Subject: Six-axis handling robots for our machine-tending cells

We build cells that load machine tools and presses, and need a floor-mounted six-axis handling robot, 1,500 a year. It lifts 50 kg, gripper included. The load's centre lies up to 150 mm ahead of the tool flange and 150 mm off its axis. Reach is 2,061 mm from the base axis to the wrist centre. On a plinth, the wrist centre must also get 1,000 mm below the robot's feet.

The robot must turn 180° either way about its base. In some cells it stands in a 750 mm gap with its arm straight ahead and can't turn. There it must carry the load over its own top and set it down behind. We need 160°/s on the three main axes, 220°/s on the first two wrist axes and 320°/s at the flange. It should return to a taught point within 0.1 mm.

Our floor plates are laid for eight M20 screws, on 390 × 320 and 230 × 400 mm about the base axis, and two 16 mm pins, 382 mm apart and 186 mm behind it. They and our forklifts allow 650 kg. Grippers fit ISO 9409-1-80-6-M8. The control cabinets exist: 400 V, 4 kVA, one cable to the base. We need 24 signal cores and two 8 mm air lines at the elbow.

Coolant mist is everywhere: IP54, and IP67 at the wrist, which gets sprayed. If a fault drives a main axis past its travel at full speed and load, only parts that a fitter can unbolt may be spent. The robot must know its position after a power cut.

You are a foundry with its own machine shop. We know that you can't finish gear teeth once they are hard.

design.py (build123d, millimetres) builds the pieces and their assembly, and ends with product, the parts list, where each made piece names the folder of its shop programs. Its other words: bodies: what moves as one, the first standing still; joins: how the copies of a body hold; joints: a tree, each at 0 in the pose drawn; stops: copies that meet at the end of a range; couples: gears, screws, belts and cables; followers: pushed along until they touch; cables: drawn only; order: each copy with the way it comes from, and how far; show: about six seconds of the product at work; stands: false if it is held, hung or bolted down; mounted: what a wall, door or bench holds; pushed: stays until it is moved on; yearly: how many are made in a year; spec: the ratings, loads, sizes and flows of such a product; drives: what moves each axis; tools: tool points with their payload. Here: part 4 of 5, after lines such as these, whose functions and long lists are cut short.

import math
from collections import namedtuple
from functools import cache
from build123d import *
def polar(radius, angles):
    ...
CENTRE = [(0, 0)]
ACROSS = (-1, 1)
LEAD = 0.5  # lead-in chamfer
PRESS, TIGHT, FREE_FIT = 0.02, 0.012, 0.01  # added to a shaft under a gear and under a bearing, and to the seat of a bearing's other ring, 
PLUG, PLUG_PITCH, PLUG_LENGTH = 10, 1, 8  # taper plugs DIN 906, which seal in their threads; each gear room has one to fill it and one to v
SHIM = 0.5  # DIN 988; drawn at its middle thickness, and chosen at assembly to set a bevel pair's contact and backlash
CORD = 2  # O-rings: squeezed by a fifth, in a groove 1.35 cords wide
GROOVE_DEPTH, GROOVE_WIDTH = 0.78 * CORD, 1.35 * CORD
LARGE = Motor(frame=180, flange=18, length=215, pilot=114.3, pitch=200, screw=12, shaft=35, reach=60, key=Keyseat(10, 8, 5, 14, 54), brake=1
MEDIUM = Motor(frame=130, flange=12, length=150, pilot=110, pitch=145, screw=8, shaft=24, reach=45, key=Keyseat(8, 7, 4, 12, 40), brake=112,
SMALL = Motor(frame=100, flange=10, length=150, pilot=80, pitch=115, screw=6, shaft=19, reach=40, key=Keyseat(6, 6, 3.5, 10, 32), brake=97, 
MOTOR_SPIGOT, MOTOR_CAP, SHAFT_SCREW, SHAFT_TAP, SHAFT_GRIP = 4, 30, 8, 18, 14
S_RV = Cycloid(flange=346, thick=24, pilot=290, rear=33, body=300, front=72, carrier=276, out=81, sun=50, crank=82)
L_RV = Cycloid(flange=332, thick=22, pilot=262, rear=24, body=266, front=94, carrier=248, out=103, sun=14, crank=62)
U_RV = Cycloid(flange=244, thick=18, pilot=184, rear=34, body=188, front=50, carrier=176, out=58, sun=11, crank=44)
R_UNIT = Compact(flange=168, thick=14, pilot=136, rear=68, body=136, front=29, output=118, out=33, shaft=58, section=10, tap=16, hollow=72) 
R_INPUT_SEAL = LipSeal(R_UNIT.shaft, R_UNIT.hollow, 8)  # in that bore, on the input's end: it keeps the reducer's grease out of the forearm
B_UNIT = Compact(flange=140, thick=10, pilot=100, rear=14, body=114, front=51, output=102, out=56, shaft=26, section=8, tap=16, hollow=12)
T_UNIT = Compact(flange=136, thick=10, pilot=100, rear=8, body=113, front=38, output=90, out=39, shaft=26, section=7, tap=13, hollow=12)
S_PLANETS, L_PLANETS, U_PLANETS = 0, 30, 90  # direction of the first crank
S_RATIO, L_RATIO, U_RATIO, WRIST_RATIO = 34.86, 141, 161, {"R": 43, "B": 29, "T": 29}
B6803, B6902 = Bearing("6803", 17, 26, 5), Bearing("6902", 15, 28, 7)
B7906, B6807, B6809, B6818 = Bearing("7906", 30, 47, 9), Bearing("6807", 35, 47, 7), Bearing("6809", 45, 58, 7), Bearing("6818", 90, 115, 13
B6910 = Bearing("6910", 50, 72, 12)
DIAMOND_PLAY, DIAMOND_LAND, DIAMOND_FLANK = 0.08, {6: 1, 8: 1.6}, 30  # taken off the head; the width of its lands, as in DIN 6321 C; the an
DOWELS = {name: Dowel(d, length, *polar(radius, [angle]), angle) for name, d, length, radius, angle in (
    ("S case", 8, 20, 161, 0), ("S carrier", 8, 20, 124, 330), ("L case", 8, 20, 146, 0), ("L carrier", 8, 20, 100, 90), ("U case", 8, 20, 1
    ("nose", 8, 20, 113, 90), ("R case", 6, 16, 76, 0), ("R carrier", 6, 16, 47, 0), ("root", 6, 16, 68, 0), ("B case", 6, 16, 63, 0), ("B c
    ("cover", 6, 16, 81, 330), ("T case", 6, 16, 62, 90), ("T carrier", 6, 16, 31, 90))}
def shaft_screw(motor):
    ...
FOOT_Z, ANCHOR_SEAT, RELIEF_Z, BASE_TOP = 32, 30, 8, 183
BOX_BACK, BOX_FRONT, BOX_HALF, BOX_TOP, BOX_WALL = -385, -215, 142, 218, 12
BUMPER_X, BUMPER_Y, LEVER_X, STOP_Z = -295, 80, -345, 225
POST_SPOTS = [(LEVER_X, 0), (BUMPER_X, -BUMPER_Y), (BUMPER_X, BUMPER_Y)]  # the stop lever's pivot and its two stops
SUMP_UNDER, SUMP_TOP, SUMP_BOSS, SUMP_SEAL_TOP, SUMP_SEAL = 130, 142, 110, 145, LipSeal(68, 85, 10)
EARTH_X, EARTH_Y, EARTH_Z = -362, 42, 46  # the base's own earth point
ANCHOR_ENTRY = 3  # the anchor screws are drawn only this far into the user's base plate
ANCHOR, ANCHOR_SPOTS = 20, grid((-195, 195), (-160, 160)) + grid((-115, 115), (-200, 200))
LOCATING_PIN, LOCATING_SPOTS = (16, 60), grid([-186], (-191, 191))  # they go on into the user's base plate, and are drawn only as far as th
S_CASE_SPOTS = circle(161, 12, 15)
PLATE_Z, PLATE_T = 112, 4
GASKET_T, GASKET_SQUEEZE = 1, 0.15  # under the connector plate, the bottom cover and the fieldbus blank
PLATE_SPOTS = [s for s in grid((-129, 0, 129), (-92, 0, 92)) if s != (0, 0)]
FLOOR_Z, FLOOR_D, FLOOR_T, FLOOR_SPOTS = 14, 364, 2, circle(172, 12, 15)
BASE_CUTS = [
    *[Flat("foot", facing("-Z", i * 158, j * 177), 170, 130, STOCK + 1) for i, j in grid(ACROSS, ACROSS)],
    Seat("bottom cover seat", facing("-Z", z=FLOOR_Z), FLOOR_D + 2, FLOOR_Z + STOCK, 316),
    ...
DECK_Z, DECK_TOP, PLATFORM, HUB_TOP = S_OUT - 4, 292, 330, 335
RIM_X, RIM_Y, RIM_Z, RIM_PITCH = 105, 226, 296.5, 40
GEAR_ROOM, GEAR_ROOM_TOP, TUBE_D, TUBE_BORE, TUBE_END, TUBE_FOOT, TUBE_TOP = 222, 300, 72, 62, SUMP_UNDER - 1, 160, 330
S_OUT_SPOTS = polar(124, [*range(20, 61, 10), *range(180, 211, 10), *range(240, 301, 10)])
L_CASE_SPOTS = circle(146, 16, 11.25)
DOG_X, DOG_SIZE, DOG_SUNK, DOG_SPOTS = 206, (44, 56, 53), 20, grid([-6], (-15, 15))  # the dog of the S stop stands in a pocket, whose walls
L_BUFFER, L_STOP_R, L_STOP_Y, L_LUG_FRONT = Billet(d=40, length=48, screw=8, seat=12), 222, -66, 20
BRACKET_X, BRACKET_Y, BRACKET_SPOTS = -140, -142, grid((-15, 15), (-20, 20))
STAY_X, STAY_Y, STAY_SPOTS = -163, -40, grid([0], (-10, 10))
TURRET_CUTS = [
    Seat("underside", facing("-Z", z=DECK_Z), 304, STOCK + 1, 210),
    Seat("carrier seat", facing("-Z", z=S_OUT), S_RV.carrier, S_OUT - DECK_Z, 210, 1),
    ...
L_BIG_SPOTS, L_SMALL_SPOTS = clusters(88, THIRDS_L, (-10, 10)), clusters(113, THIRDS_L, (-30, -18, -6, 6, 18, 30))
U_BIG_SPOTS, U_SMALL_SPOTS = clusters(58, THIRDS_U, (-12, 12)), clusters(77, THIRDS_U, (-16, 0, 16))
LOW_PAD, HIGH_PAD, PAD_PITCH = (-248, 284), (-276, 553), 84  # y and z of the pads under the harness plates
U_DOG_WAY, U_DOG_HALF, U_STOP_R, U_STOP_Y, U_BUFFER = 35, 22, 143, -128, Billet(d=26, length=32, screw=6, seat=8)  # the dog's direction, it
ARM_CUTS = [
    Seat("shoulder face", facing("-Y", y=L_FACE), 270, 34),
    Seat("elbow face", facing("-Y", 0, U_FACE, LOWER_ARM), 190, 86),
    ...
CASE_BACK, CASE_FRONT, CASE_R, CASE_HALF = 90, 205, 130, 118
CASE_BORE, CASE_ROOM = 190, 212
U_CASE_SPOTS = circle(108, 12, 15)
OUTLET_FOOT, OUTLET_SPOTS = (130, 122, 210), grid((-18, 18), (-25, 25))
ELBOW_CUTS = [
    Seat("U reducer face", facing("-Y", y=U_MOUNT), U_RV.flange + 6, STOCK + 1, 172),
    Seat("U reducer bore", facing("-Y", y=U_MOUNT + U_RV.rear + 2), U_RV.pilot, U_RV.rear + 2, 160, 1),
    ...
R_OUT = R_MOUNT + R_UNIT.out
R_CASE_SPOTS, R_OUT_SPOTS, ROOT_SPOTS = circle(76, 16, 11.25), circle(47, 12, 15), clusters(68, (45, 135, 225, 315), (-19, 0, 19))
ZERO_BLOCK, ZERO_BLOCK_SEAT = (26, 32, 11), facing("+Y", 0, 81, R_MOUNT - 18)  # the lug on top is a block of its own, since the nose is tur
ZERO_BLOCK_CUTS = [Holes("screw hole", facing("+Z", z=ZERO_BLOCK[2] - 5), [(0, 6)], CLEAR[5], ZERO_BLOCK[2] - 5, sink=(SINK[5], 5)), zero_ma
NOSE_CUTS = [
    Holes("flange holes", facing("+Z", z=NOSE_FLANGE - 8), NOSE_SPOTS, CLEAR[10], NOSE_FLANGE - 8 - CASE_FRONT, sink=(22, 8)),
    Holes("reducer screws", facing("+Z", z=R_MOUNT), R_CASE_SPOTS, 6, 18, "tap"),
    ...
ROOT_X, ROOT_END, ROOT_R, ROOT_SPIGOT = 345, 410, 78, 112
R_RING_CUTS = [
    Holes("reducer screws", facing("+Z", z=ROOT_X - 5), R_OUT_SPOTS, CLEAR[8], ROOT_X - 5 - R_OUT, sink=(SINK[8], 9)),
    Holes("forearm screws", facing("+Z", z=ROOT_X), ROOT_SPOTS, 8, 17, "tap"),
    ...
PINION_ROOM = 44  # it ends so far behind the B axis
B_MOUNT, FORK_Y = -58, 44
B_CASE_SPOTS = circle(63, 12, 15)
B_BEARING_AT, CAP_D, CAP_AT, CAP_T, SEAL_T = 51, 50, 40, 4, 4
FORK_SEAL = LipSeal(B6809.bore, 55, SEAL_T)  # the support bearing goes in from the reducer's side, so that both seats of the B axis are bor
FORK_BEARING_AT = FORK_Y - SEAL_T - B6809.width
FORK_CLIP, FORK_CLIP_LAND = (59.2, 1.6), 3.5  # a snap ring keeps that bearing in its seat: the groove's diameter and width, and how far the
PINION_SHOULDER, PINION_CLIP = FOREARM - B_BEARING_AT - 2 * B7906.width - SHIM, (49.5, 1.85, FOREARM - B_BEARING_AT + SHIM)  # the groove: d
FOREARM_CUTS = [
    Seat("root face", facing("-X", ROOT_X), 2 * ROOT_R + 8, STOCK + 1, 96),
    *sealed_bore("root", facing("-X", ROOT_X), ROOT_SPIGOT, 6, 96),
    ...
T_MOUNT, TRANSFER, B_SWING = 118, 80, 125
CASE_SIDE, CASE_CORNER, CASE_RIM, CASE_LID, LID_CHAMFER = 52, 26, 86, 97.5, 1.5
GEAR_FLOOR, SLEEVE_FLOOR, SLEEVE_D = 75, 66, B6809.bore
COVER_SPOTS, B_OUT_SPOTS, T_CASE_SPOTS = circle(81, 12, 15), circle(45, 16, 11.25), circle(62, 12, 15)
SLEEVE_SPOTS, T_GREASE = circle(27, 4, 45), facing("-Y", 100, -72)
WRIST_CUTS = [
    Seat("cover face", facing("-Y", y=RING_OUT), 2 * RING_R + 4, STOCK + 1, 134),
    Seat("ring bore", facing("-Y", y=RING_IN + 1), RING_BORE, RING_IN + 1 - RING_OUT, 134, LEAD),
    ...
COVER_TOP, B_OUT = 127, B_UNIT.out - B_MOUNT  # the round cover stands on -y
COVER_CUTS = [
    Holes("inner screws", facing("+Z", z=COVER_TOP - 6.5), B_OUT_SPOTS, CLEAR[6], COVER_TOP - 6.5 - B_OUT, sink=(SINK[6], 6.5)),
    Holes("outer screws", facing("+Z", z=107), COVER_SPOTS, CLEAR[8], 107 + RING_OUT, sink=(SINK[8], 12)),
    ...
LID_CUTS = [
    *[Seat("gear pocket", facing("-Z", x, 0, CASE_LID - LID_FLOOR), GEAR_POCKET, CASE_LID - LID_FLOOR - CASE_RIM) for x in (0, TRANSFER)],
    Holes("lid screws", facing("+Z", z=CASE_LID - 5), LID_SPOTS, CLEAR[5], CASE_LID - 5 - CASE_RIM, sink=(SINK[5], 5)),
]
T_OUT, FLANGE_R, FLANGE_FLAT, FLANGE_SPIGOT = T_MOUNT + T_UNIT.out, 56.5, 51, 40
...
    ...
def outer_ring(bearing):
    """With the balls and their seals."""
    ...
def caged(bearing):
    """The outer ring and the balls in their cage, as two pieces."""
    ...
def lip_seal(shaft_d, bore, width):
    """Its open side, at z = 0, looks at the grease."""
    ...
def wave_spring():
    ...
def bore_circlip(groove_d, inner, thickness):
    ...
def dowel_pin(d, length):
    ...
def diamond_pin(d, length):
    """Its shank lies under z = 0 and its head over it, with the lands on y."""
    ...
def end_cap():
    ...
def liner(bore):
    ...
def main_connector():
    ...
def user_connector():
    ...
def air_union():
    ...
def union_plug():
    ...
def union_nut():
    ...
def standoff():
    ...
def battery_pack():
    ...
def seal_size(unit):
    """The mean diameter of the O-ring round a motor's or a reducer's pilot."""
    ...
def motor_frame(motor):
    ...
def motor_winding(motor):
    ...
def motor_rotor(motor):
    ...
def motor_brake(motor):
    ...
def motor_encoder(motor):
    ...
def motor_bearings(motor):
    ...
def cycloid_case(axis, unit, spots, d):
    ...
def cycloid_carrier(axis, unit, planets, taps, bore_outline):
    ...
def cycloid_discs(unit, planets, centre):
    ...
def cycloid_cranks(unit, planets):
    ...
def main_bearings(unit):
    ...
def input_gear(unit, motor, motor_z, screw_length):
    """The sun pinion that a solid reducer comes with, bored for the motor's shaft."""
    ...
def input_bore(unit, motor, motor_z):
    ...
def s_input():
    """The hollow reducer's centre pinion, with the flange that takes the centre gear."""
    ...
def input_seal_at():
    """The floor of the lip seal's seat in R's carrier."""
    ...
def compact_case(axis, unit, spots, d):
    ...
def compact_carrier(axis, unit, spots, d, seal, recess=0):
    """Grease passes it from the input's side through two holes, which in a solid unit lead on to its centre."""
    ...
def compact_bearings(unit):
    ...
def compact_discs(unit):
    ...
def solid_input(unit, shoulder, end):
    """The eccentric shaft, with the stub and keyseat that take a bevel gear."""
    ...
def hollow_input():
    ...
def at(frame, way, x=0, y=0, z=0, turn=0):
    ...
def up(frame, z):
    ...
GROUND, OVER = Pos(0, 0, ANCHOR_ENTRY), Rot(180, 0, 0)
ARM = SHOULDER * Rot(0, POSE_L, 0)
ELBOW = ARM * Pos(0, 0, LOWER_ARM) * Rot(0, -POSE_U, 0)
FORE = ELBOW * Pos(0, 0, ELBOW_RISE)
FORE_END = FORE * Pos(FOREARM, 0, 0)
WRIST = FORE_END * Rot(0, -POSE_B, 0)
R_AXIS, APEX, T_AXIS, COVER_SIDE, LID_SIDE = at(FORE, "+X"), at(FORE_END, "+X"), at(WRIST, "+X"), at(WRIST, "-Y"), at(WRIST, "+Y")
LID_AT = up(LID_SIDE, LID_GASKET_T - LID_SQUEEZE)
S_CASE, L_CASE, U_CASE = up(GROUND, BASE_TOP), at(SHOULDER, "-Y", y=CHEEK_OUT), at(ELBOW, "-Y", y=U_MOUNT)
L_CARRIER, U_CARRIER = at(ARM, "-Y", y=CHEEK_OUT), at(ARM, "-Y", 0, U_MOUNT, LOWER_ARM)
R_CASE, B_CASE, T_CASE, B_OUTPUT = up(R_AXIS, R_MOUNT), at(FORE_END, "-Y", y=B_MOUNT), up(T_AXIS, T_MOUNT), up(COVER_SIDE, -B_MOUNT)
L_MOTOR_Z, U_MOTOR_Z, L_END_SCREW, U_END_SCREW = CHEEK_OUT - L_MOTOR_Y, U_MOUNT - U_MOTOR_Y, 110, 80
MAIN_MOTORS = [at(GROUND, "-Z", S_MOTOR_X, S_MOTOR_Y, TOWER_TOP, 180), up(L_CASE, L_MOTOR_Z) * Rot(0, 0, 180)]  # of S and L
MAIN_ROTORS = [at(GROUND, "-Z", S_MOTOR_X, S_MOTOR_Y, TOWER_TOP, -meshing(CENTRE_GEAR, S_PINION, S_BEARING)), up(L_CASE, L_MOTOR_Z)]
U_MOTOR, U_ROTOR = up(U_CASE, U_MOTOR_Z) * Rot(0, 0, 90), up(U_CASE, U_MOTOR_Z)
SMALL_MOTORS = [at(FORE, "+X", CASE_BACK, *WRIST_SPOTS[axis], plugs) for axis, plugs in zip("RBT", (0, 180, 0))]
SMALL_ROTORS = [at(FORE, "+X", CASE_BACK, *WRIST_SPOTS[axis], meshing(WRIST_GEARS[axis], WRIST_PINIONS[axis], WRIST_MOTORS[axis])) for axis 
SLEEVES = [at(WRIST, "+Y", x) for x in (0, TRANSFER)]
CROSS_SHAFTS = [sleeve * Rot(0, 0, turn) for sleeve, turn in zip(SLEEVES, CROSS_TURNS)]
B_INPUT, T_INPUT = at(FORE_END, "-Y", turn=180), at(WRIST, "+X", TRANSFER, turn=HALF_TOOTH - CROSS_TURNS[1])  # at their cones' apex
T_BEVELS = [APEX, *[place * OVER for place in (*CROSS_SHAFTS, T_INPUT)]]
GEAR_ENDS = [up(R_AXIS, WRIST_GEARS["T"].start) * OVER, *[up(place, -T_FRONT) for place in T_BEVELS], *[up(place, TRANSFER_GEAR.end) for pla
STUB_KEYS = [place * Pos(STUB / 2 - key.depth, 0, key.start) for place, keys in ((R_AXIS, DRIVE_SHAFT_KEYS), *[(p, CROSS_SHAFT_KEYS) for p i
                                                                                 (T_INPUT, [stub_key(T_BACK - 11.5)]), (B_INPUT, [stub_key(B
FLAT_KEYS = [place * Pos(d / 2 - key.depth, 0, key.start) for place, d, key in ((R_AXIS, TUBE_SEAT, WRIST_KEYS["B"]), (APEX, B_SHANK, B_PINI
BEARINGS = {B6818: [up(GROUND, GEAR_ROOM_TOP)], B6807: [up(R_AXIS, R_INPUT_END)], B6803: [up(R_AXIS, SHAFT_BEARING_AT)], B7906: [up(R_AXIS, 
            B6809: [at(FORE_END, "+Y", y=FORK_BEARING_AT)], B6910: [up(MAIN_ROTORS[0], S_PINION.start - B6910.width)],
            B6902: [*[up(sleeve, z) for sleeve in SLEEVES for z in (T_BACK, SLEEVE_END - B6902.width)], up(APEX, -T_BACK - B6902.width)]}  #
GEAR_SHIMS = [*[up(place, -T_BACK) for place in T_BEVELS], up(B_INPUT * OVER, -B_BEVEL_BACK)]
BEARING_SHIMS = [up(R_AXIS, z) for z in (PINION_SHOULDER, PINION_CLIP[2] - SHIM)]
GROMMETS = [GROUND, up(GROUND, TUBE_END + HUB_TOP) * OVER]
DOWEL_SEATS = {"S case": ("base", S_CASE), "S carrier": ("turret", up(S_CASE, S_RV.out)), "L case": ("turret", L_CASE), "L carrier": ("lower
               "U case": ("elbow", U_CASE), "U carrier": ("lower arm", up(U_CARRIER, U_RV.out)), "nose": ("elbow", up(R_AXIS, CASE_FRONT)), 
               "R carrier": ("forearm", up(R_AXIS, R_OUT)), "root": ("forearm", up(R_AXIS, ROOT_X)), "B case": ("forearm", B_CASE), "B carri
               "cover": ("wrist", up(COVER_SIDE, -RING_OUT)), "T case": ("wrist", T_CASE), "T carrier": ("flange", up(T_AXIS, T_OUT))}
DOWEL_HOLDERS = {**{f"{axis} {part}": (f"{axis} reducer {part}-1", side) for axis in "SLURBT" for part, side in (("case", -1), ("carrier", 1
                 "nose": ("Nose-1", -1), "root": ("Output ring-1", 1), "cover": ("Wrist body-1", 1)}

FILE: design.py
DOWEL_KINDS = {"Large dowel": [name for name, dowel in DOWELS.items() if dowel.d == 8], "Small dowel": [name for name, dowel in DOWELS.items() if dowel.d == 6]}

DOG, POSTS = at(GROUND, "-Z", DOG_X, 0, DECK_Z + DOG_SUNK), [GROUND * Pos(*spot, STOP_Z) for spot in POST_SPOTS]
LEVER_AT, ZERO_BLOCK_AT = POSTS[0], R_AXIS * ZERO_BLOCK_SEAT.location
RIM_BLOCKS = [at(GROUND, way, i * RIM_X, j * RIM_Y, RIM_Z) for way, j in (("-Y", -1), ("+Y", 1)) for i in ACROSS]
BRACKET_AT, STAY_AT = GROUND * Pos(BRACKET_X, BRACKET_Y, HUB_TOP), GROUND * Pos(STAY_X, STAY_Y, HUB_TOP)
LOW_AT, HIGH_AT = at(ARM, "-Y", 0, *LOW_PAD), at(ARM, "-Y", 0, *HIGH_PAD)
GUARD_PLACE, OUTLET_AT = ELBOW * GUARD_FRONT.location, at(ELBOW, "+Y", *OUTLET_FOOT)
OUTLET_FACE = OUTLET_AT * beyond_fold(Plane.XY, OUTLET.folds[0]).location
GASKET_AT = at(GROUND, "-X", BOX_BACK, 0, PLATE_Z)
PLATE_AT = up(GASKET_AT, GASKET_T - GASKET_SQUEEZE)
SADDLE_PLACE = PLATE_AT * Pos(*SADDLE_AT) * OVER
EARTHS = [PLATE_AT * Pos(*EARTH_AT) * OVER, at(GROUND, "-X", EARTH_X, EARTH_Y, EARTH_Z, -90)]  # on the plate and on the base


def clamp_place(frame, panel, *folds, inside=True):
    """Between the first two holes of the panel that those folds lead to; x runs from one to the other."""
    on = Plane.XY
    for index in folds:
        on, panel = beyond_fold(on, panel.folds[index]), panel.folds[index].panel
    a, b = (Vector(*hole[:2]) for hole in panel.holes[:2])
    middle = frame * on.location * Pos((a + b) / 2) * Rot(0, 0, math.degrees(math.atan2((a - b).Y, (a - b).X)))
    return up(middle, SHEET) if inside else middle * OVER


CLAMPS = [clamp_place(STAY_AT, STAY, 0), clamp_place(BRACKET_AT, BRACKET, 0), clamp_place(LOW_AT, LOW_PLATE, 0, 0), clamp_place(HIGH_AT, HIGH_PLATE, 0, 0),
          clamp_place(GUARD_PLACE, GUARD, 1, inside=False), clamp_place(SADDLE_PLACE, SADDLE, 0, inside=False)]
ON_GUARD, CLAMP_SPOTS = 5, polar(STRAP_PITCH / 2, (0, 180))  # which clamp stands on the guard; a clamp's two screws
LINERS = [up(clamp, LINER_D / 2 - 0.2) * Rot(90, 0, 0) for clamp in CLAMPS]

MAIN_PLUG, BLANK_SEAT = PLATE_AT * Pos(*MAIN_AT, PLATE_T), PLATE_AT * Pos(*BLANK_AT, PLATE_T)
BLANK_PLACE = up(BLANK_SEAT, GASKET_T - GASKET_SQUEEZE)
USER_PLUGS = [PLATE_AT * Pos(*USER_AT, PLATE_T), OUTLET_FACE * Pos(*OUTLET_USER) * OVER]
UNIONS = [PLATE_AT * Pos(*spot, PLATE_T) for spot in AIR_AT] + [OUTLET_FACE * Pos(*spot) * OVER for spot in OUTLET_AIR]
UNION_NUTS = [PLATE_AT * Pos(*spot) * OVER for spot in AIR_AT] + [OUTLET_FACE * Pos(*spot, SHEET) for spot in OUTLET_AIR]
BOARD_FOOT, BATTERY = PLATE_AT * Pos(*BOARD_AT) * OVER, PLATE_AT * Pos(*BATTERY_AT) * OVER
BOARD = up(BOARD_FOOT, STANDOFF)


def spread(frames, spots, z=0):
    return [frame * Pos(*spot, z) for frame in frames for spot in spots]


def holes(frame, cuts, name, over=0):
    """The mouths of the holes of that name, or places so far above them."""
    return [place for cut in cuts if cut.name == name for place in spread([frame * cut.face.location], cut.spots, over)]


def pinion_end(rotor, gear, sunk=0):
    return [up(rotor, gear.end - sunk)]


L_BUFFERS, U_BUFFERS = holes(GROUND, TURRET_CUTS, "buffer screw") + holes(ARM, ARM_CUTS, "buffer screw"), holes(ELBOW, ELBOW_CUTS, "buffer screw")
BLUE, BLACK, ZINC, GOLD, STEEL, DARK = "#1470c0 paint", "#121214 paint", "zinc steel", "brass", "steel", "blackened steel"
ANCHOR_WASHER, NOSE_WASHER, ROOT_WASHER = (21, 37, 3), (10.5, 20, 2), (8.4, 15, 1.6)
# Screws of class 12.9. Those that clamp less than one diameter of steel stretch too little to keep their preload, and are bought with a locking coat. The others go in with
# thread-locking compound, but for those with lock nuts, on earth lugs or on plastic; those through a reducer's carrier also with liquid gasket, which isn't drawn
# In aluminium they are tightened only as class 8.8 (M5 5.5, M6 9.5, M8 23, M10 46 N m), and those that carry the arm reach two diameters deep and bear on steel or on hard washers:
# the casting has 150 MPa at most under a washer, and its threads hold twice their preload
Screws = namedtuple("Screws", "body d length places finish", defaults=(BLUE,))
SCREWS = {
    "Anchor screw": Screws("base", ANCHOR, ANCHOR_ENTRY + ANCHOR_SEAT + ANCHOR_WASHER[2], holes(GROUND, BASE_CUTS, "anchor holes", ANCHOR_WASHER[2]), DARK),
    "S case screw": Screws("base", 12, 45, spread([S_CASE], S_CASE_SPOTS, S_RV.thick)),
    "Bottom cover screw": Screws("base", 6, 10, holes(GROUND, BASE_CUTS, "bottom cover screws", FLOOR_T + GASKET_T - GASKET_SQUEEZE), ZINC),
    "Post screw": Screws("base", 12, 90, holes(GROUND, BASE_CUTS, "post screws", POST_GRIP), DARK),
    "Connector plate screw": Screws("base", 6, 12, spread([PLATE_AT], PLATE_SPOTS, PLATE_T), ZINC),
    "Main connector screw": Screws("base", 4, 10, spread([MAIN_PLUG], MAIN_SPOTS, 5), ZINC),
    "Inlet screw": Screws("base", 3, 6, spread(USER_PLUGS[:1], USER_SPOTS, 3), ZINC),
    "Blank screw": Screws("base", 4, 8, spread([BLANK_PLACE], BLANK_SPOTS, FLOOR_T), ZINC),
    "Board screw": Screws("base", 3, 6, spread([BOARD], BOARD_SPOTS, BOARD_SIZE[2]), ZINC),
    "Battery screw": Screws("base", 4, 6, spread([BATTERY], BATTERY_SPOTS, 2), ZINC),
    "Plate earth screw": Screws("base", 4, 6, [up(EARTHS[0], 2)], ZINC),
    "Base earth screw": Screws("base", 4, 8, [up(EARTHS[1], 2)], ZINC),
    "Saddle screw": Screws("base", 5, 16, [up(place * OVER, PLATE_T) for place in spread([SADDLE_PLACE], SADDLE_SPOTS)], ZINC),
    "Centre gear screw": Screws("S input", 6, 20, holes(GROUND, CENTRE_GEAR_CUTS, "screw holes"), DARK),
    "S carrier screw": Screws("turret", 12, 90, holes(GROUND, TURRET_CUTS, "carrier screws")),
    "S motor screw": Screws("turret", 12, 35, holes(GROUND, TURRET_CUTS, "S motor screws", LARGE.flange), DARK),
    "S pinion screw": Screws("S rotor", SHAFT_SCREW, 100, pinion_end(MAIN_ROTORS[0], S_PINION, PINION_SINK), DARK),
    "Dog screw": Screws("turret", 12, 60, holes(DOG, DOG_CUTS, "screw holes")),
    "Right block screw": Screws("turret", 5, 12, [up(place, RIM_BLOCK[2] - 5) for place in RIM_BLOCKS[:2]], GOLD),
    "Left block screw": Screws("turret", 5, 12, [up(place, RIM_BLOCK[2] - 5) for place in RIM_BLOCKS[2:]], GOLD),
    "Bracket screw": Screws("turret", 6, 12, spread([BRACKET_AT], BRACKET_SPOTS, SHEET) + spread([STAY_AT], STAY_SPOTS, SHEET), ZINC),
    "L case screw": Screws("turret", 12, 40, spread([L_CASE], L_CASE_SPOTS, L_RV.thick), DARK),
    "L motor screw": Screws("turret", 12, 35, holes(GROUND, TURRET_CUTS, "L motor screws", LARGE.flange), DARK),
    "L input screw": Screws("L rotor", SHAFT_SCREW, L_END_SCREW, [up(MAIN_ROTORS[1], LARGE.reach + L_END_SCREW - SHAFT_GRIP)], DARK),
    "Large shoulder screw": Screws("lower arm", 16, 40, holes(ARM, ARM_CUTS, "large L screws")),
    "Small shoulder screw": Screws("lower arm", 10, 45, holes(ARM, ARM_CUTS, "small L screws")),
    "Large elbow screw": Screws("lower arm", 12, 30, holes(ARM, ARM_CUTS, "large U screws")),
    "Small elbow screw": Screws("lower arm", 10, 30, holes(ARM, ARM_CUTS, "small U screws")),
    "Harness plate screw": Screws("lower arm", 6, 12, holes(ARM, ARM_CUTS, "plate screws", SHEET), ZINC),
    "U case screw": Screws("elbow", 10, 40, spread([U_CASE], U_CASE_SPOTS, U_RV.thick), DARK),
    "U motor screw": Screws("elbow", 8, 25, holes(ELBOW, ELBOW_CUTS, "U motor screws", MEDIUM.flange), DARK),
    "U input screw": Screws("U rotor", SHAFT_SCREW, U_END_SCREW, [up(U_ROTOR, MEDIUM.reach + U_END_SCREW - SHAFT_GRIP)], DARK),
    "Wrist motor screw": Screws("elbow", 6, 20, holes(ELBOW, ELBOW_CUTS, "wrist motor screws", SMALL.flange), DARK),
    **{f"{axis} pinion screw": Screws(f"{axis} rotor", 6, length, pinion_end(rotor, WRIST_PINIONS[axis]), DARK) for axis, rotor, length in zip("RBT", SMALL_ROTORS, (70, 50, 25))},
    "Nose screw": Screws("elbow", 10, 35, holes(R_AXIS, NOSE_CUTS, "flange holes", NOSE_WASHER[2])),
    "R case screw": Screws("elbow", 6, 30, spread([R_CASE], R_CASE_SPOTS, R_UNIT.thick)),
    "Zero block screw": Screws("elbow", 5, 12, holes(ZERO_BLOCK_AT, ZERO_BLOCK_CUTS, "screw hole")),
    "Guard screw": Screws("elbow", 6, 14, holes(ELBOW, ELBOW_CUTS, "guard screws", GUARD_T), ZINC),
    "Outlet plate screw": Screws("elbow", 6, 12, holes(ELBOW, ELBOW_CUTS, "outlet plate screws", SHEET), ZINC),
    "Outlet screw": Screws("elbow", 3, 6, spread(USER_PLUGS[1:], USER_SPOTS, 3), ZINC),
    "Ring screw": Screws("forearm", 8, 30, holes(R_AXIS, R_RING_CUTS, "reducer screws"), DARK),
    "Root screw": Screws("forearm", 8, 80, holes(FORE, FOREARM_CUTS, "root screws", ROOT_WASHER[2])),
    "B case screw": Screws("forearm", 5, 20, spread([B_CASE], B_CASE_SPOTS, B_UNIT.thick), DARK),
    "Inner cover screw": Screws("wrist", 6, 20, holes(COVER_SIDE, COVER_CUTS, "inner screws")),
    "Outer cover screw": Screws("wrist", 8, 25, holes(COVER_SIDE, COVER_CUTS, "outer screws")),
    "Sleeve screw": Screws("wrist", 4, 12, spread(SLEEVES, SLEEVE_SPOTS, SLEEVE_END), DARK),
    "Lid screw": Screws("wrist", 5, 16, holes(LID_AT, LID_CUTS, "lid screws")),
    "T case screw": Screws("wrist", 5, 20, spread([T_CASE], T_CASE_SPOTS, T_UNIT.thick)),
    "Flange screw": Screws("flange", 8, 20, holes(T_AXIS, FLANGE_CUTS, "retaining screws"), DARK),
    "Buffer screw": Screws(None, L_BUFFER.screw, 25, spread(L_BUFFERS, CENTRE, L_BUFFER.seat), DARK),
    "Elbow buffer screw": Screws("elbow", U_BUFFER.screw, 20, spread(U_BUFFERS, CENTRE, U_BUFFER.seat), DARK),
    "Gear screw": Screws(None, STUB_SCREW, 10, [up(place, WASHER_T) for place in GEAR_ENDS], DARK),
    "Clamp screw": Screws(None, 5, 12, spread(CLAMPS[:ON_GUARD - 1] + CLAMPS[ON_GUARD:], CLAMP_SPOTS, STRAP_T), ZINC),
    "Guard clamp screw": Screws(None, 5, 14, spread([CLAMPS[ON_GUARD - 1]], CLAMP_SPOTS, STRAP_T), ZINC),
}
PRECOATED = [f"{name} screw" for name in ("Bottom cover", "Connector plate", "Blank", "Right block", "Left block", "Bracket", "Harness plate", "Guard", "Outlet plate", "Gear")]
LOCK_NUTS = [*[place * OVER for k, clamp in enumerate(CLAMPS, 1) for place in spread([clamp], CLAMP_SPOTS, -GUARD_T if k == ON_GUARD else -SHEET)], *spread([SADDLE_PLACE], SADDLE_SPOTS, SHEET)]
PLUGS = [(body, place) for body, frame, cuts in (("base", GROUND, BASE_CUTS), ("turret", GROUND, TURRET_CUTS), ("lower arm", ARM, ARM_CUTS), ("elbow", ELBOW, ELBOW_CUTS),
                                                    ("forearm", FORE, FOREARM_CUTS), ("wrist", COVER_SIDE, COVER_CUTS), ("wrist", WRIST, WRIST_CUTS))
         for place in holes(frame, cuts, "grease plug")]
SUNK = GROOVE_DEPTH / 2  # an O-ring's middle, under the face that has its groove
Seals = namedtuple("Seals", "body mean places")
O_RINGS = {
    "S case seal": Seals("base", seal_size(S_RV), [up(S_CASE, SUNK)]),
    "S carrier seal": Seals("turret", S_RV.carrier - 6, [up(S_CASE, S_RV.out - SUNK)]),
    "Cable tube seal": Seals("turret", TUBE_D - 0.8 * CORD, [up(GROUND, z) for z in TUBE_SEALS]),
    "Main motor seal": Seals("turret", seal_size(LARGE), [up(place, -SUNK) for place in MAIN_MOTORS]),
    "L case seal": Seals("turret", seal_size(L_RV), [up(L_CASE, SUNK)]),
    "L carrier seal": Seals("lower arm", L_RV.carrier - 6, [up(L_CASE, L_RV.out - SUNK)]),
    "U carrier seal": Seals("lower arm", U_RV.carrier - 6, [up(U_CASE, U_RV.out - SUNK)]),
    "U case seal": Seals("elbow", seal_size(U_RV), [up(U_CASE, SUNK)]),
    "Elbow motor seal": Seals("elbow", seal_size(MEDIUM), [up(U_MOTOR, -SUNK)]),
    "Wrist motor seal": Seals("elbow", seal_size(SMALL), [up(place, -SUNK) for place in SMALL_MOTORS]),
    "R case seal": Seals("elbow", seal_size(R_UNIT), [up(R_CASE, SUNK)]),
    "Nose seal": Seals("elbow", CASE_BORE + CORD, [up(R_AXIS, CASE_FRONT - SUNK)]),
    "Ring seal": Seals("forearm", R_UNIT.output - 6, [up(R_AXIS, R_OUT - SUNK)]),
    "Root seal": Seals("forearm", ROOT_SPIGOT + CORD, [up(R_AXIS, ROOT_X + SUNK)]),
    "Cover seal": Seals("wrist", 24, [up(COVER_SIDE, B_OUT - SUNK)]),
    "B case seal": Seals("forearm", seal_size(B_UNIT), [up(B_CASE, SUNK)]),
    "T case seal": Seals("wrist", seal_size(T_UNIT), [up(T_CASE, SUNK)]),
    "Sleeve seal": Seals("wrist", SLEEVE_D - 0.8 * CORD, [up(sleeve, SLEEVE_SEAL_AT) for sleeve in SLEEVES]),
    "Flange seal": Seals("flange", FLANGE_SPIGOT + 7, [up(T_AXIS, T_OUT - SUNK)]),
}
S_TAPS, L_TAPS, U_TAPS = [(S_OUT_SPOTS, 12, 24)], [(L_BIG_SPOTS, 16, 24), (L_SMALL_SPOTS, 10, 24)], [(U_BIG_SPOTS, 12, 21), (U_SMALL_SPOTS, 10, 21)]  # spots, thread, depth
S_BORE = [(0, -S_RV.rear), (SUMP_SEAL.shaft / 2 + 0.2, -S_RV.rear), (SUMP_SEAL.shaft / 2 + 0.2, TUBE_FOOT - BASE_TOP), (TUBE_D / 2, TUBE_FOOT - BASE_TOP), (TUBE_D / 2, S_RV.out - 37.1), (45.05, S_RV.out - 37.1),
          (45.05, S_RV.out - 24.1), (S_RV.sun + 1, S_RV.out - 24.1), (S_RV.sun + 1, S_RV.out), (0, S_RV.out)]


def screws(name):
    return [place * screw(SCREWS[name].d, SCREWS[name].length) for place in SCREWS[name].places]


def seals(name):
    return [place * o_ring(O_RINGS[name].mean) for place in O_RINGS[name].places]


def dowels(kind):
    return [DOWEL_SEATS[name][1] * Pos(*DOWELS[name].spot) * Rot(0, 0, DOWELS[name].direction) * Rot(90 - 90 * DOWEL_HOLDERS[name][1], 0, 0) * diamond_pin(*DOWELS[name][:2])
            for name in DOWEL_KINDS[kind]]


def placed(places, *shapes):
    return [place * shape for place in places for shape in shapes]


if __name__ == "__main__":
    assembly = Compound(children=[
        GROUND * make_base(),  # Base-1
        at(GROUND, "-Z", z=FLOOR_Z) * make_floor_gasket(),  # Floor gasket-1
        at(GROUND, "-Z", z=FLOOR_Z - GASKET_T + GASKET_SQUEEZE) * make_bottom_cover(),  # Bottom cover-1
        LEVER_AT * make_stop_lever(),  # Stop lever-1
        LEVER_AT * make_pivot_post(),  # Pivot post-1
        *placed(POSTS[1:], make_stop_post()),  # Stop post
        *placed(POSTS[1:], turned(STOP_SLEEVE)),  # Stop sleeve
        *placed(L_BUFFERS, make_buffer()),  # Buffer
        *placed(U_BUFFERS, make_elbow_buffer()),  # Elbow buffer
        *placed(holes(GROUND, BASE_CUTS, "anchor holes"), washer(*ANCHOR_WASHER)),  # Anchor washer
        *placed(spread([GROUND], LOCATING_SPOTS, -ANCHOR_ENTRY), dowel_pin(*LOCATING_PIN)),  # Locating pin
        GASKET_AT * make_plate_gasket(),  # Plate gasket-1
        PLATE_AT * make_connector_plate(),  # Connector plate-1
        BLANK_SEAT * make_blank_gasket(),  # Blank gasket-1
        BLANK_PLACE * make_fieldbus_blank(),  # Fieldbus blank-1
        MAIN_PLUG * main_connector(),  # Main connector-1
        *placed(USER_PLUGS, user_connector()),  # User connector
        *placed(UNIONS, air_union()),  # Air union
        UNIONS[0] * union_plug(),  # Union plug-1
        SADDLE_PLACE * make_harness_saddle(),  # Harness saddle-1
        LINERS[-1] * liner(TRUNK_D),  # Saddle liner-1
        *placed(EARTHS, earth_lug()),  # Earth lug
        *placed(UNION_NUTS, union_nut()),  # Union nut
        *placed(spread([BOARD_FOOT], BOARD_SPOTS), standoff()),  # Standoff
        BOARD * battery_board(),  # Battery board-1
        BATTERY * battery_pack(),  # Battery pack-1

        S_CASE * cycloid_case("S", S_RV, S_CASE_SPOTS, 12),  # S reducer case-1
        S_CASE * cycloid_carrier("S", S_RV, S_PLANETS, S_TAPS, S_BORE),  # S reducer carrier-1
        *placed([S_CASE], *main_bearings(S_RV)),  # S main bearing
        *placed([S_CASE], *cycloid_cranks(S_RV, S_PLANETS)),  # S reducer crank
        *placed([S_CASE], *cycloid_discs(S_RV, S_PLANETS, TUBE_D)),  # S cycloid disc
        S_CASE * s_input(),  # S reducer input-1
        GROUND * make_cable_tube(),  # Cable tube-1
        up(GROUND, SUMP_SEAL_TOP) * OVER * lip_seal(*SUMP_SEAL),  # Floor lip seal-1
        *placed(GROMMETS, turned(GROMMET)),  # Harness grommet
        GROUND * make_centre_gear(),  # Centre gear-1
        MAIN_ROTORS[0] * make_s_pinion(),  # S pinion-1
        GROUND * make_turret(),  # Turret-1
        DOG * make_stop_dog(),  # Stop dog-1
        *placed(RIM_BLOCKS, make_rim_block()),  # Rim block
        BRACKET_AT * make_turret_bracket(),  # Turret bracket-1
        STAY_AT * make_harness_stay(),  # Harness stay-1
        *placed(MAIN_MOTORS, motor_frame(LARGE)),  # Main motor frame
        *placed(MAIN_MOTORS, motor_winding(LARGE)),  # Main motor stator
        *placed(MAIN_ROTORS, motor_rotor(LARGE)),  # Main motor rotor
        *placed(MAIN_MOTORS, *motor_bearings(LARGE)),  # Main motor bearing
        *placed(MAIN_MOTORS, motor_brake(LARGE)),  # Main motor brake
        *placed(MAIN_MOTORS, motor_encoder(LARGE)),  # Main motor encoder

        L_CASE * cycloid_case("L", L_RV, L_CASE_SPOTS, 12),  # L reducer case-1
        L_CARRIER * cycloid_carrier("L", L_RV, L_PLANETS, L_TAPS, input_bore(L_RV, LARGE, L_MOTOR_Z)),  # L reducer carrier-1
        *placed([L_CARRIER], *main_bearings(L_RV)),  # L main bearing
        *placed([L_CARRIER], *cycloid_cranks(L_RV, L_PLANETS)),  # L reducer crank
        *placed([L_CARRIER], *cycloid_discs(L_RV, L_PLANETS, 2 * L_RV.sun)),  # L cycloid disc
        L_CASE * input_gear(L_RV, LARGE, L_MOTOR_Z, L_END_SCREW),  # L reducer input-1
        ARM * make_lower_arm(),  # Lower arm-1
        LOW_AT * make_lower_harness_plate(),  # Lower harness plate-1
        HIGH_AT * make_upper_harness_plate(),  # Upper harness plate-1
        *placed(CLAMPS, Rot(0, 0, 90) * Pos(-STRAP_W / 2, STRAP_HOLE[1] - STRAP_PITCH / 2) * make_harness_clamp()),  # Harness clamp
        *placed(LINERS[:-1], liner(HARNESS_D)),  # Clamp liner

        U_CASE * cycloid_case("U", U_RV, U_CASE_SPOTS, 10),  # U reducer case-1
        U_CARRIER * cycloid_carrier("U", U_RV, U_PLANETS, U_TAPS, input_bore(U_RV, MEDIUM, U_MOTOR_Z)),  # U reducer carrier-1
        *placed([U_CARRIER], *main_bearings(U_RV)),  # U main bearing
        *placed([U_CARRIER], *cycloid_cranks(U_RV, U_PLANETS)),  # U reducer crank
        *placed([U_CARRIER], *cycloid_discs(U_RV, U_PLANETS, 2 * U_RV.sun)),  # U cycloid disc
        U_CASE * input_gear(U_RV, MEDIUM, U_MOTOR_Z, U_END_SCREW),  # U reducer input-1
        ELBOW * make_elbow_housing(),  # Elbow housing-1
        GUARD_PLACE * make_elbow_guard(),  # Elbow guard-1
        OUTLET_AT * make_outlet_plate(),  # Outlet plate-1
        U_MOTOR * motor_frame(MEDIUM),  # Elbow motor frame-1
        U_MOTOR * motor_winding(MEDIUM),  # Elbow motor stator-1
        U_ROTOR * motor_rotor(MEDIUM),  # Elbow motor rotor-1
        *placed([U_MOTOR], *motor_bearings(MEDIUM)),  # Elbow motor bearing
        U_MOTOR * motor_brake(MEDIUM),  # Elbow motor brake-1
        U_MOTOR * motor_encoder(MEDIUM),  # Elbow motor encoder-1
        *placed(SMALL_MOTORS, motor_frame(SMALL)),  # Wrist motor frame
        *placed(SMALL_MOTORS, motor_winding(SMALL)),  # Wrist motor stator
        *placed(SMALL_ROTORS, motor_rotor(SMALL)),  # Wrist motor rotor
        *placed(SMALL_MOTORS, *motor_bearings(SMALL)),  # Wrist motor bearing
        *placed(SMALL_MOTORS, motor_brake(SMALL)),  # Wrist motor brake
        *placed(SMALL_MOTORS, motor_encoder(SMALL)),  # Wrist motor encoder
        SMALL_ROTORS[0] * make_r_pinion(),  # R pinion-1
        SMALL_ROTORS[1] * make_b_pinion(),  # B pinion-1
        SMALL_ROTORS[2] * make_t_pinion(),  # T pinion-1
        R_AXIS * make_r_gear(),  # R gear-1
        R_AXIS * make_b_gear(),  # B gear-1
        R_AXIS * make_t_gear(),  # T gear-1
        up(R_AXIS, R_CLIP[2]) * circlip(R_CLIP[0], 68, 2),  # R circlip-1
        up(R_AXIS, TUBE_CLIP[2]) * circlip(TUBE_CLIP[0], 41, 1.5),  # Tube circlip-1

        R_AXIS * make_nose(),  # Nose-1
        ZERO_BLOCK_AT * make_zero_block(),  # Zero block-1
        R_CASE * compact_case("R", R_UNIT, R_CASE_SPOTS, 6),  # R reducer case-1
        R_CASE * compact_carrier("R", R_UNIT, R_OUT_SPOTS, 8, O_RINGS["Ring seal"].mean),  # R reducer carrier-1
        *placed([R_CASE], *compact_bearings(R_UNIT)),  # R main bearing
        *placed([R_CASE], *compact_discs(R_UNIT)),  # R cycloid disc
        R_CASE * hollow_input(),  # R reducer input-1

        up(R_CASE, input_seal_at()) * lip_seal(*R_INPUT_SEAL),  # Input lip seal-1
        R_AXIS * make_output_ring(),  # Output ring-1
        FORE * make_forearm(),  # Forearm-1
        R_AXIS * make_drive_tube(),  # Drive tube-1
        up(R_AXIS, TUBE_SEAL_AT) * lip_seal(TUBE_LAND, B6807.outer, TUBE_SEAL_T),  # Tube lip seal-1
        up(R_AXIS, DRIVE_TUBE_START) * lip_seal(T_HUB, B6803.outer, SEAL_T),  # Shaft lip seal-1
        up(APEX, -PINION_ROOM) * OVER * lip_seal(PINION_NECK, B7906.outer, SEAL_T),  # Pinion lip seal-1
        up(R_AXIS, PINION_CLIP[2]) * bore_circlip(PINION_CLIP[0], 41, 1.75),  # Pinion circlip-1
        *placed(BEARING_SHIMS, washer(37, B7906.outer, SHIM)),  # Bearing shim
        *placed(GEAR_SHIMS, washer(STUB + PRESS, 18, SHIM)),  # Gear shim
        R_AXIS * make_drive_shaft(),  # Drive shaft-1
        up(R_AXIS, SPRING_AT) * wave_spring(),  # Shaft spring-1
        up(R_AXIS, SPRING_AT + SPRING_FITTED) * washer(*SPRING_SEAT),  # Spring seat-1
        APEX * make_b_bevel_pinion(),  # B bevel pinion-1
        B_INPUT * OVER * make_b_bevel_gear(),  # B bevel gear-1
        up(APEX, CAP_AT) * end_cap(),  # End cap-1
        at(FORE_END, "+Y", y=FORK_Y - SEAL_T) * lip_seal(*FORK_SEAL),  # Lip seal-1
        at(FORE_END, "-Y", y=FORK_BEARING_AT) * bore_circlip(FORK_CLIP[0], 54.6, 1.5),  # Fork snap ring-1

        B_CASE * compact_case("B", B_UNIT, B_CASE_SPOTS, 5),  # B reducer case-1
        B_OUTPUT * compact_carrier("B", B_UNIT, B_OUT_SPOTS, 6, O_RINGS["Cover seal"].mean),  # B reducer carrier-1
        *placed([B_OUTPUT], *compact_bearings(B_UNIT)),  # B main bearing
        *placed([B_OUTPUT], *compact_discs(B_UNIT)),  # B cycloid disc
        up(B_INPUT, -B_MOUNT) * solid_input(B_UNIT, B_BEVEL_BACK + B_MOUNT, B_BEVEL_FRONT + LEAD + B_MOUNT),  # B reducer input-1
        WRIST * make_wrist_body(),  # Wrist body-1
        COVER_SIDE * make_wrist_cover(),  # Wrist cover-1
        up(LID_SIDE, CASE_RIM) * make_lid_gasket(),  # Lid gasket-1
        LID_AT * make_gear_lid(),  # Gear lid-1
        *placed(SLEEVES, make_bearing_sleeve()),  # Bearing sleeve
        *placed(CROSS_SHAFTS, make_cross_shaft()),  # Cross shaft
        *placed(CROSS_SHAFTS, make_transfer_gear()),  # Transfer gear
        *placed(T_BEVELS, make_t_bevel_gear()),  # T bevel gear
        T_CASE * compact_case("T", T_UNIT, T_CASE_SPOTS, 5),  # T reducer case-1
        T_CASE * compact_carrier("T", T_UNIT, T_OUT_SPOTS, 8, O_RINGS["Flange seal"].mean, FLANGE_SPIGOT),  # T reducer carrier-1
        *placed([T_CASE], *compact_bearings(T_UNIT)),  # T main bearing
        *placed([T_CASE], *compact_discs(T_UNIT)),  # T cycloid disc
        up(T_INPUT, T_MOUNT - TRANSFER) * solid_input(T_UNIT, TRANSFER + T_BACK - T_MOUNT, TRANSFER + CROSS_START - T_MOUNT),  # T reducer input-1
        T_AXIS * make_tool_flange(),  # Tool flange-1

        *placed(BEARINGS[B6818], inner_ring(B6818)),  # Bearing 6818 inner ring
        *placed(BEARINGS[B6818], outer_ring(B6818)),  # Bearing 6818 outer ring
        *placed(BEARINGS[B6807], inner_ring(B6807)),  # Bearing 6807 inner ring
        *placed(BEARINGS[B6807], outer_ring(B6807)),  # Bearing 6807 outer ring
        *placed(BEARINGS[B6803], inner_ring(B6803)),  # Bearing 6803 inner ring
        *placed(BEARINGS[B6803], outer_ring(B6803)),  # Bearing 6803 outer ring
        *placed(BEARINGS[B7906], inner_ring(B7906)),  # Bearing 7906 inner ring
        *placed(BEARINGS[B7906], outer_ring(B7906)),  # Bearing 7906 outer ring
        *placed(BEARINGS[B6910], inner_ring(B6910)),  # Bearing 6910 inner ring
        *placed(BEARINGS[B6910], outer_ring(B6910)),  # Bearing 6910 outer ring
        *placed(BEARINGS[B6809], inner_ring(B6809)),  # Bearing 6809 inner ring
        *placed(BEARINGS[B6809], outer_ring(B6809)),  # Bearing 6809 outer ring
        *placed(BEARINGS[B6902], inner_ring(B6902)),  # Bearing 6902 inner ring
        *placed(BEARINGS[B6902][:-1], outer_ring(B6902)),  # Bearing 6902 outer ring
        BEARINGS[B6902][-1] * caged(B6902)[0],  # Bearing 6902 bare outer ring-1
        BEARINGS[B6902][-1] * caged(B6902)[1],  # Bearing 6902 cage-1
        *placed(STUB_KEYS, parallel_key(stub_key(0))),  # Key
        *placed(FLAT_KEYS, parallel_key(flat_key(0))),  # Flat key
        *placed(GEAR_ENDS, washer(5.3, WASHER_D, WASHER_T)),  # Gear washer
        *[place * grease_plug() for _, place in PLUGS],  # Grease plug
        *placed(LOCK_NUTS, lock_nut()),  # Lock nut
        *dowels("Large dowel"),  # Large dowel
        *dowels("Small dowel"),  # Small dowel
        *placed(holes(R_AXIS, NOSE_CUTS, "flange holes"), washer(*NOSE_WASHER)),  # Nose washer
        *placed(holes(FORE, FOREARM_CUTS, "root screws"), washer(*ROOT_WASHER)),  # Root washer
        *seals("S case seal"),  # S case seal
        *seals("S carrier seal"),  # S carrier seal
        *seals("Cable tube seal"),  # Cable tube seal
        *seals("Main motor seal"),  # Main motor seal
        *seals("L case seal"),  # L case seal
        *seals("L carrier seal"),  # L carrier seal
        *seals("U carrier seal"),  # U carrier seal
        *seals("U case seal"),  # U case seal
        *seals("Elbow motor seal"),  # Elbow motor seal
        *seals("Wrist motor seal"),  # Wrist motor seal
        *seals("R case seal"),  # R case seal
        *seals("Nose seal"),  # Nose seal
        *seals("Ring seal"),  # Ring seal
        *seals("Root seal"),  # Root seal
        *seals("Cover seal"),  # Cover seal
        *seals("B case seal"),  # B case seal
        *seals("T case seal"),  # T case seal
        *seals("Sleeve seal"),  # Sleeve seal
        *seals("Flange seal"),  # Flange seal
        *screws("Anchor screw"),  # Anchor screw
        *screws("S case screw"),  # S case screw
        *screws("Bottom cover screw"),  # Bottom cover screw
        *screws("Post screw"),  # Post screw
        *screws("Connector plate screw"),  # Connector plate screw
        *screws("Main connector screw"),  # Main connector screw
        *screws("Inlet screw"),  # Inlet screw
        *screws("Blank screw"),  # Blank screw
        *screws("Board screw"),  # Board screw
        *screws("Battery screw"),  # Battery screw
        *screws("Plate earth screw"),  # Plate earth screw
        *screws("Base earth screw"),  # Base earth screw
        *screws("Saddle screw"),  # Saddle screw
        *screws("Centre gear screw"),  # Centre gear screw
        *screws("S carrier screw"),  # S carrier screw
        *screws("S motor screw"),  # S motor screw
        *screws("S pinion screw"),  # S pinion screw
        *screws("Dog screw"),  # Dog screw
        *screws("Right block screw"),  # Right block screw
        *screws("Left block screw"),  # Left block screw
        *screws("Bracket screw"),  # Bracket screw
        *screws("L case screw"),  # L case screw
        *screws("L motor screw"),  # L motor screw
        *screws("L input screw"),  # L input screw
        *screws("Large shoulder screw"),  # Large shoulder screw
        *screws("Small shoulder screw"),  # Small shoulder screw
        *screws("Large elbow screw"),  # Large elbow screw
        *screws("Small elbow screw"),  # Small elbow screw
        *screws("Harness plate screw"),  # Harness plate screw
        *screws("U case screw"),  # U case screw
        *screws("U motor screw"),  # U motor screw
        *screws("U input screw"),  # U input screw
        *screws("Wrist motor screw"),  # Wrist motor screw
        *screws("R pinion screw"),  # R pinion screw
        *screws("B pinion screw"),  # B pinion screw
        *screws("T pinion screw"),  # T pinion screw
        *screws("Nose screw"),  # Nose screw
        *screws("R case screw"),  # R case screw
        *screws("Zero block screw"),  # Zero block screw
        *screws("Guard screw"),  # Guard screw
        *screws("Outlet plate screw"),  # Outlet plate screw
        *screws("Outlet screw"),  # Outlet screw
        *screws("Ring screw"),  # Ring screw
        *screws("Root screw"),  # Root screw
        *screws("B case screw"),  # B case screw
        *screws("Inner cover screw"),  # Inner cover screw
        *screws("Outer cover screw"),  # Outer cover screw
        *screws("Sleeve screw"),  # Sleeve screw
        *screws("Lid screw"),  # Lid screw
        *screws("T case screw"),  # T case screw
        *screws("Flange screw"),  # Flange screw
        *screws("Buffer screw"),  # Buffer screw
        *screws("Elbow buffer screw"),  # Elbow buffer screw
        *screws("Gear screw"),  # Gear screw
        *screws("Clamp screw"),  # Clamp screw
        *screws("Guard clamp screw"),  # Guard clamp screw
    ])


# ---------------------------------------------------------------- the product
PITCH = {3: 0.5, 4: 0.7, 5: 0.8, 6: 1, 8: 1.25, 10: 1.5, 12: 1.75, 14: 1, 16: 2, 20: 2.5}


def point(frame, x=0, y=0, z=0):
    return [round(v, 3) for v in (frame * Pos(x, y, z)).position]


def way(frame, x=0, y=0, z=1):
    return [round(v, 6) for v in (frame * Pos(x, y, z)).position - frame.position]


def copies(name, *numbers):
    return [f"{name}-{k}" for k in numbers]


def every(name, count):
    return copies(name, *range(1, count + 1))


def firsts(*names):
    return [f"{name}-1" for name in names]


def thread(d, start, end, spots=CENTRE, male=False, pitch=None):
    return [{"male": male, "d": d, "pitch": pitch or PITCH[d], "from": [*spot, start], "to": [*spot, end]} for spot in spots]


def made(name, material, finish):
    return {name: {"folder": name.lower().replace(" ", "_"), "material": material, "finish": finish}}


def bought(what, finish, material, grams, threads=()):
    return {"bought": what, "finish": finish, "material": material, "grams": grams, **({"threads": threads} if threads else {})}


def motor_pieces(name, motor, what, grams):
    what = f"AC servo motor {what}, with shaft seal, spring-applied 24 V brake and absolute encoder"
    tap = thread(shaft_screw(motor), motor.reach, motor.reach - SHAFT_TAP)
    parts = [("frame", BLACK, "aluminium A380", ()), ("stator", "copper", "copper", ()), ("rotor", STEEL, "steel C45", tap), ("bearing", STEEL, "bearing steel 100Cr6", ()),
             ("brake", BLACK, "aluminium A380", ()), ("encoder", BLACK, "aluminium A380", ())]
    return {f"{name} {part}": bought(what, finish, material, g, threads) for (part, finish, material, threads), g in zip(parts, grams)}


def cycloid_pieces(axis, unit, what, taps, grams, input_threads=()):
    tapped = [t for spots, d, depth in taps for t in thread(d, unit.out, unit.out - depth, spots)]
    parts = [("reducer case", BLUE, ()), ("reducer carrier", STEEL, tapped), ("main bearing", STEEL, ()), ("reducer crank", STEEL, ()), ("cycloid disc", STEEL, ()), ("reducer input", STEEL, input_threads)]
    return {f"{axis} {part}": bought(what, finish, "alloy steel 42CrMo4", g, threads) for (part, finish, threads), g in zip(parts, grams)}


def compact_pieces(axis, unit, ratings, spots, d, grams, stub_end=None):
    what = f"single-stage cycloidal reducer with angular-contact output bearings and output seal, ratio {WRIST_RATIO[axis]}, {ratings}"
    stub = thread(STUB_SCREW, stub_end, stub_end + STUB_TAP) if stub_end else ()
    parts = [("reducer case", BLUE, ()), ("reducer carrier", STEEL, thread(d, unit.out, unit.out - unit.tap, spots)), ("main bearing", STEEL, ()), ("cycloid disc", STEEL, ()), ("reducer input", STEEL, stub)]
    return {f"{axis} {part}": bought(what, finish, "alloy steel 42CrMo4", g, threads) for (part, finish, threads), g in zip(parts, grams)}


def bearing_pieces(bearing):
    """With more than the normal clearance, since one ring is pressed; those in the turret run open in its grease."""
    what = f"ball bearing {bearing.name}{'' if bearing in (B6818, B6910) else '-2RS'} C3, {bearing.bore} x {bearing.outer} x {bearing.width}"
    if bearing is B7906:
        what = f"angular-contact {what.replace(' C3', '')}, 25 degrees, matched back to back with a light preload"
    parts = ["inner ring", "outer ring", *["bare outer ring", "cage"] * (bearing is B6902)]
    return {f"Bearing {bearing.name} {part}": {"bought": what, "finish": STEEL, "material": "bearing steel 100Cr6"} for part in parts}


GEAR_STEEL, CAST_ALUMINIUM, SOFT_ALUMINIUM, MILD = "case-hardening steel 16MnCr5", "aluminium A356", "aluminium 1050-H14", "mild steel S235"
MADE = [
    (["Base", "Turret", "Lower arm"], "ductile iron", BLUE), (["Buffer", "Elbow buffer"], SOFT_ALUMINIUM, BLUE),
    (["Elbow housing", "Nose", "Forearm", "Wrist body"], CAST_ALUMINIUM, BLUE), (["Wrist cover", "Gear lid", "Zero block"], "aluminium 6061-T6", BLUE),
    (["Output ring", "Stop dog"], "steel C45", BLUE), (["Pivot post", "Stop post"], "alloy steel 42CrMo4", DARK), (["Stop lever"], "structural steel S355", BLUE), (["Tool flange", "Rim block"], "steel C45", GOLD),
    (["S pinion", "Centre gear", "R pinion", "B pinion", "T pinion", "R gear", "B gear", "T gear", "Transfer gear", "B bevel pinion", "B bevel gear", "T bevel gear"], GEAR_STEEL, STEEL),
    (["Drive tube", "Drive shaft", "Cross shaft"], "steel C45", STEEL), (["Bearing sleeve"], "stainless steel 420", STEEL), (["Cable tube"], "steel C45", ZINC),
    (["Lower harness plate", "Upper harness plate", "Turret bracket", "Harness stay", "Elbow guard", "Outlet plate"], MILD, BLACK),
    (["Connector plate", "Bottom cover"], MILD, BLUE), (["Harness clamp", "Harness saddle", "Fieldbus blank"], MILD, ZINC),
    (["Plate gasket", "Lid gasket", "Floor gasket", "Blank gasket"], "rubber NBR", "black rubber"),
]
PIECES = {
    **{key: piece for names, material, finish in MADE for name in names for key, piece in made(name, material, finish).items()},
    **motor_pieces("Main motor", LARGE, "400 V 3.7 kW, 23.5 N m at 1500 rpm, 4500 rpm at most, 180 mm flange", (5300, 7400, 6000, 440, 3200, 220)),
    **motor_pieces("Elbow motor", MEDIUM, "400 V 2 kW, 9.5 N m at 2000 rpm, 5000 rpm at most, 130 mm flange", (2100, 3000, 2050, 180, 1500, 190)),
    **motor_pieces("Wrist motor", SMALL, "400 V 1 kW, 3.2 N m at 3000 rpm, 6000 rpm at most, 100 mm flange", (1200, 1900, 1300, 75, 900, 150)),
    **cycloid_pieces("S", S_RV, f"hollow cycloidal reducer, size 200C, ratio {S_RATIO}", S_TAPS, (14400, 24500, 1150, 950, 5050, 1450), thread(6, S_RV.out + 12, S_RV.out + 3, CENTRE_GEAR_SPOTS)),
    **cycloid_pieces("L", L_RV, f"cycloidal reducer, size 320E, ratio {L_RATIO}", L_TAPS, (12200, 18400, 950, 950, 4400, 950)),
    **cycloid_pieces("U", U_RV, f"cycloidal reducer, size 110E, ratio {U_RATIO}", U_TAPS, (6100, 6500, 340, 410, 1450, 430)),
    # Forearm, wrist and payload tilt R's bearings with 620 N m at rest, and with 1800 at the peak torque of U
    **compact_pieces("R", R_UNIT, f"170 frame, {R_INPUT_BORE} hollow, input hardened and ground for a lip seal, 420 N m rated, 825 peak, tilting moment 2000 N m", R_OUT_SPOTS, 8, (3030, 3760, 280, 830, 1380)),
    **compact_pieces("B", B_UNIT, "140 frame, 245 N m rated, 540 peak, tilting moment 800 N m", B_OUT_SPOTS, 6, (2090, 1730, 125, 460, 270), B_BEVEL_FRONT + LEAD + B_MOUNT),
    **compact_pieces("T", T_UNIT, "115 frame, 170 N m rated, 340 peak, tilting moment 600 N m", T_OUT_SPOTS, 8, (1600, 1190, 95, 215, 155), TRANSFER + CROSS_START - T_MOUNT),
    **{name: piece for bearing in BEARINGS for name, piece in bearing_pieces(bearing).items()},
    **{name: {"bought": f"ISO4762 M{s.d}x{s.length}" + " precoated with thread lock to DIN 267-27" * (name in PRECOATED), "finish": s.finish} for name, s in SCREWS.items()},
    **{name: {"bought": f"ORING {s.mean - CORD:g}x{CORD}", "finish": "black rubber", "material": "rubber NBR"} for name, s in O_RINGS.items()},
    "Anchor screw": bought(f"anchor screw M{ANCHOR}x70, class 12.9, drawn as far as the base plate", DARK, "alloy steel 42CrMo4", 230, thread(ANCHOR, 0, -SCREWS["Anchor screw"].length, male=True)),
    "Anchor washer": {"bought": f"ISO7089 M{ANCHOR}", "finish": ZINC},
    "Locating pin": {"bought": "ISO2338 {}x{}".format(*LOCATING_PIN), "finish": STEEL},
    "Grease plug": bought(f"taper plug DIN 906 M{PLUG}x{PLUG_PITCH}, precoated with sealant", BLUE, "steel C45", 3.5, thread(PLUG, 0, -PLUG_LENGTH, male=True, pitch=PLUG_PITCH)),
    **{kind: bought(f"diamond locating pin {d} x {length}, hardened, shank m6, head {d - DIAMOND_PLAY:g}", STEEL, "bearing steel 100Cr6", grams)
       for (kind, names), grams in zip(DOWEL_KINDS.items(), (6.3, 2.8)) for d, length, *_ in [DOWELS[names[0]]]},
    "Nose washer": bought("hard washer ISO 7089 M10, 300 HV", BLUE, "steel C45", 3.6),
    "Root washer": bought("hard washer ISO 7092 M8, 300 HV", BLUE, "steel C45", 1.5),
    "Gear shim": bought("shim ring DIN 988 12 x 18, selected from 0.2 to 0.8", STEEL, "spring steel", 0.6),
    "Bearing shim": bought("shim ring DIN 988 37 x 47, selected from 0.2 to 0.8", STEEL, "spring steel", 2.6),
    "Lock nut": {"bought": "ISO7040 M5", "finish": ZINC},
    "Stop sleeve": bought("polyurethane sleeve 47.4 x 60 x 30, 90 Shore A", "black rubber", "TPU", 38),
    "Earth lug": bought("ring terminal M4 for 4 mm2, with toothed washer", "nickel", "copper", 2),
    "Union plug": bought("push-in blanking plug, 8 mm", "black plastic", "PA6", 1),
    "Gear washer": bought("hard washer DIN 7349 M5, 5.3 x 15 x 2, 300 HV", DARK, "steel C45", 2.4),
    "Key": bought("parallel key DIN 6885 A 4x4x10", STEEL, "steel C45", 1.1),
    "Flat key": bought("parallel key DIN 6885-3 A 6x4x14", STEEL, "steel C45", 2.4),
    "R circlip": bought("circlip DIN 471 60x2", DARK, "spring steel", 13) | {"flexible": True},
    "Tube circlip": bought("circlip DIN 471 35x1.5", DARK, "spring steel", 4) | {"flexible": True},
    "Lip seal": bought("radial lip seal 45 x 55 x 4", "black rubber", "rubber NBR", 4),
    "Floor lip seal": bought("radial lip seal 68 x 85 x 10", "black rubber", "rubber NBR", 36),
    "Shaft spring": bought(f"crest-to-crest wave spring {SPRING_D} x {SPRING_BORE} with flat ends, free length {SPRING_FREE}, 110 N at {SPRING_FITTED}", STEEL, "spring steel", 2),
    "Spring seat": bought("support washer {} x {} x {}".format(*SPRING_SEAT), STEEL, "spring steel", 1.7),
    "Tube lip seal": bought("radial lip seal 38 x 47 x 7", "black rubber", "rubber FKM", 8),
    "Input lip seal": bought("radial lip seal 58 x 72 x 8", "black rubber", "rubber FKM", 20),
    "Shaft lip seal": bought("radial lip seal 20 x 26 x 4", "black rubber", "rubber FKM", 2),
    "Pinion lip seal": bought("radial lip seal 35 x 47 x 4", "black rubber", "rubber FKM", 5),
    "Pinion circlip": bought("circlip DIN 472 47x1.75", DARK, "spring steel", 7) | {"flexible": True},
    "Fork snap ring": bought("snap ring for bores SB 58, 1.5 thick", DARK, "spring steel", 4.5) | {"flexible": True},
    "End cap": bought("sealing cap 50 x 4, steel with a rubber skin", BLUE, "rubber NBR", 9),
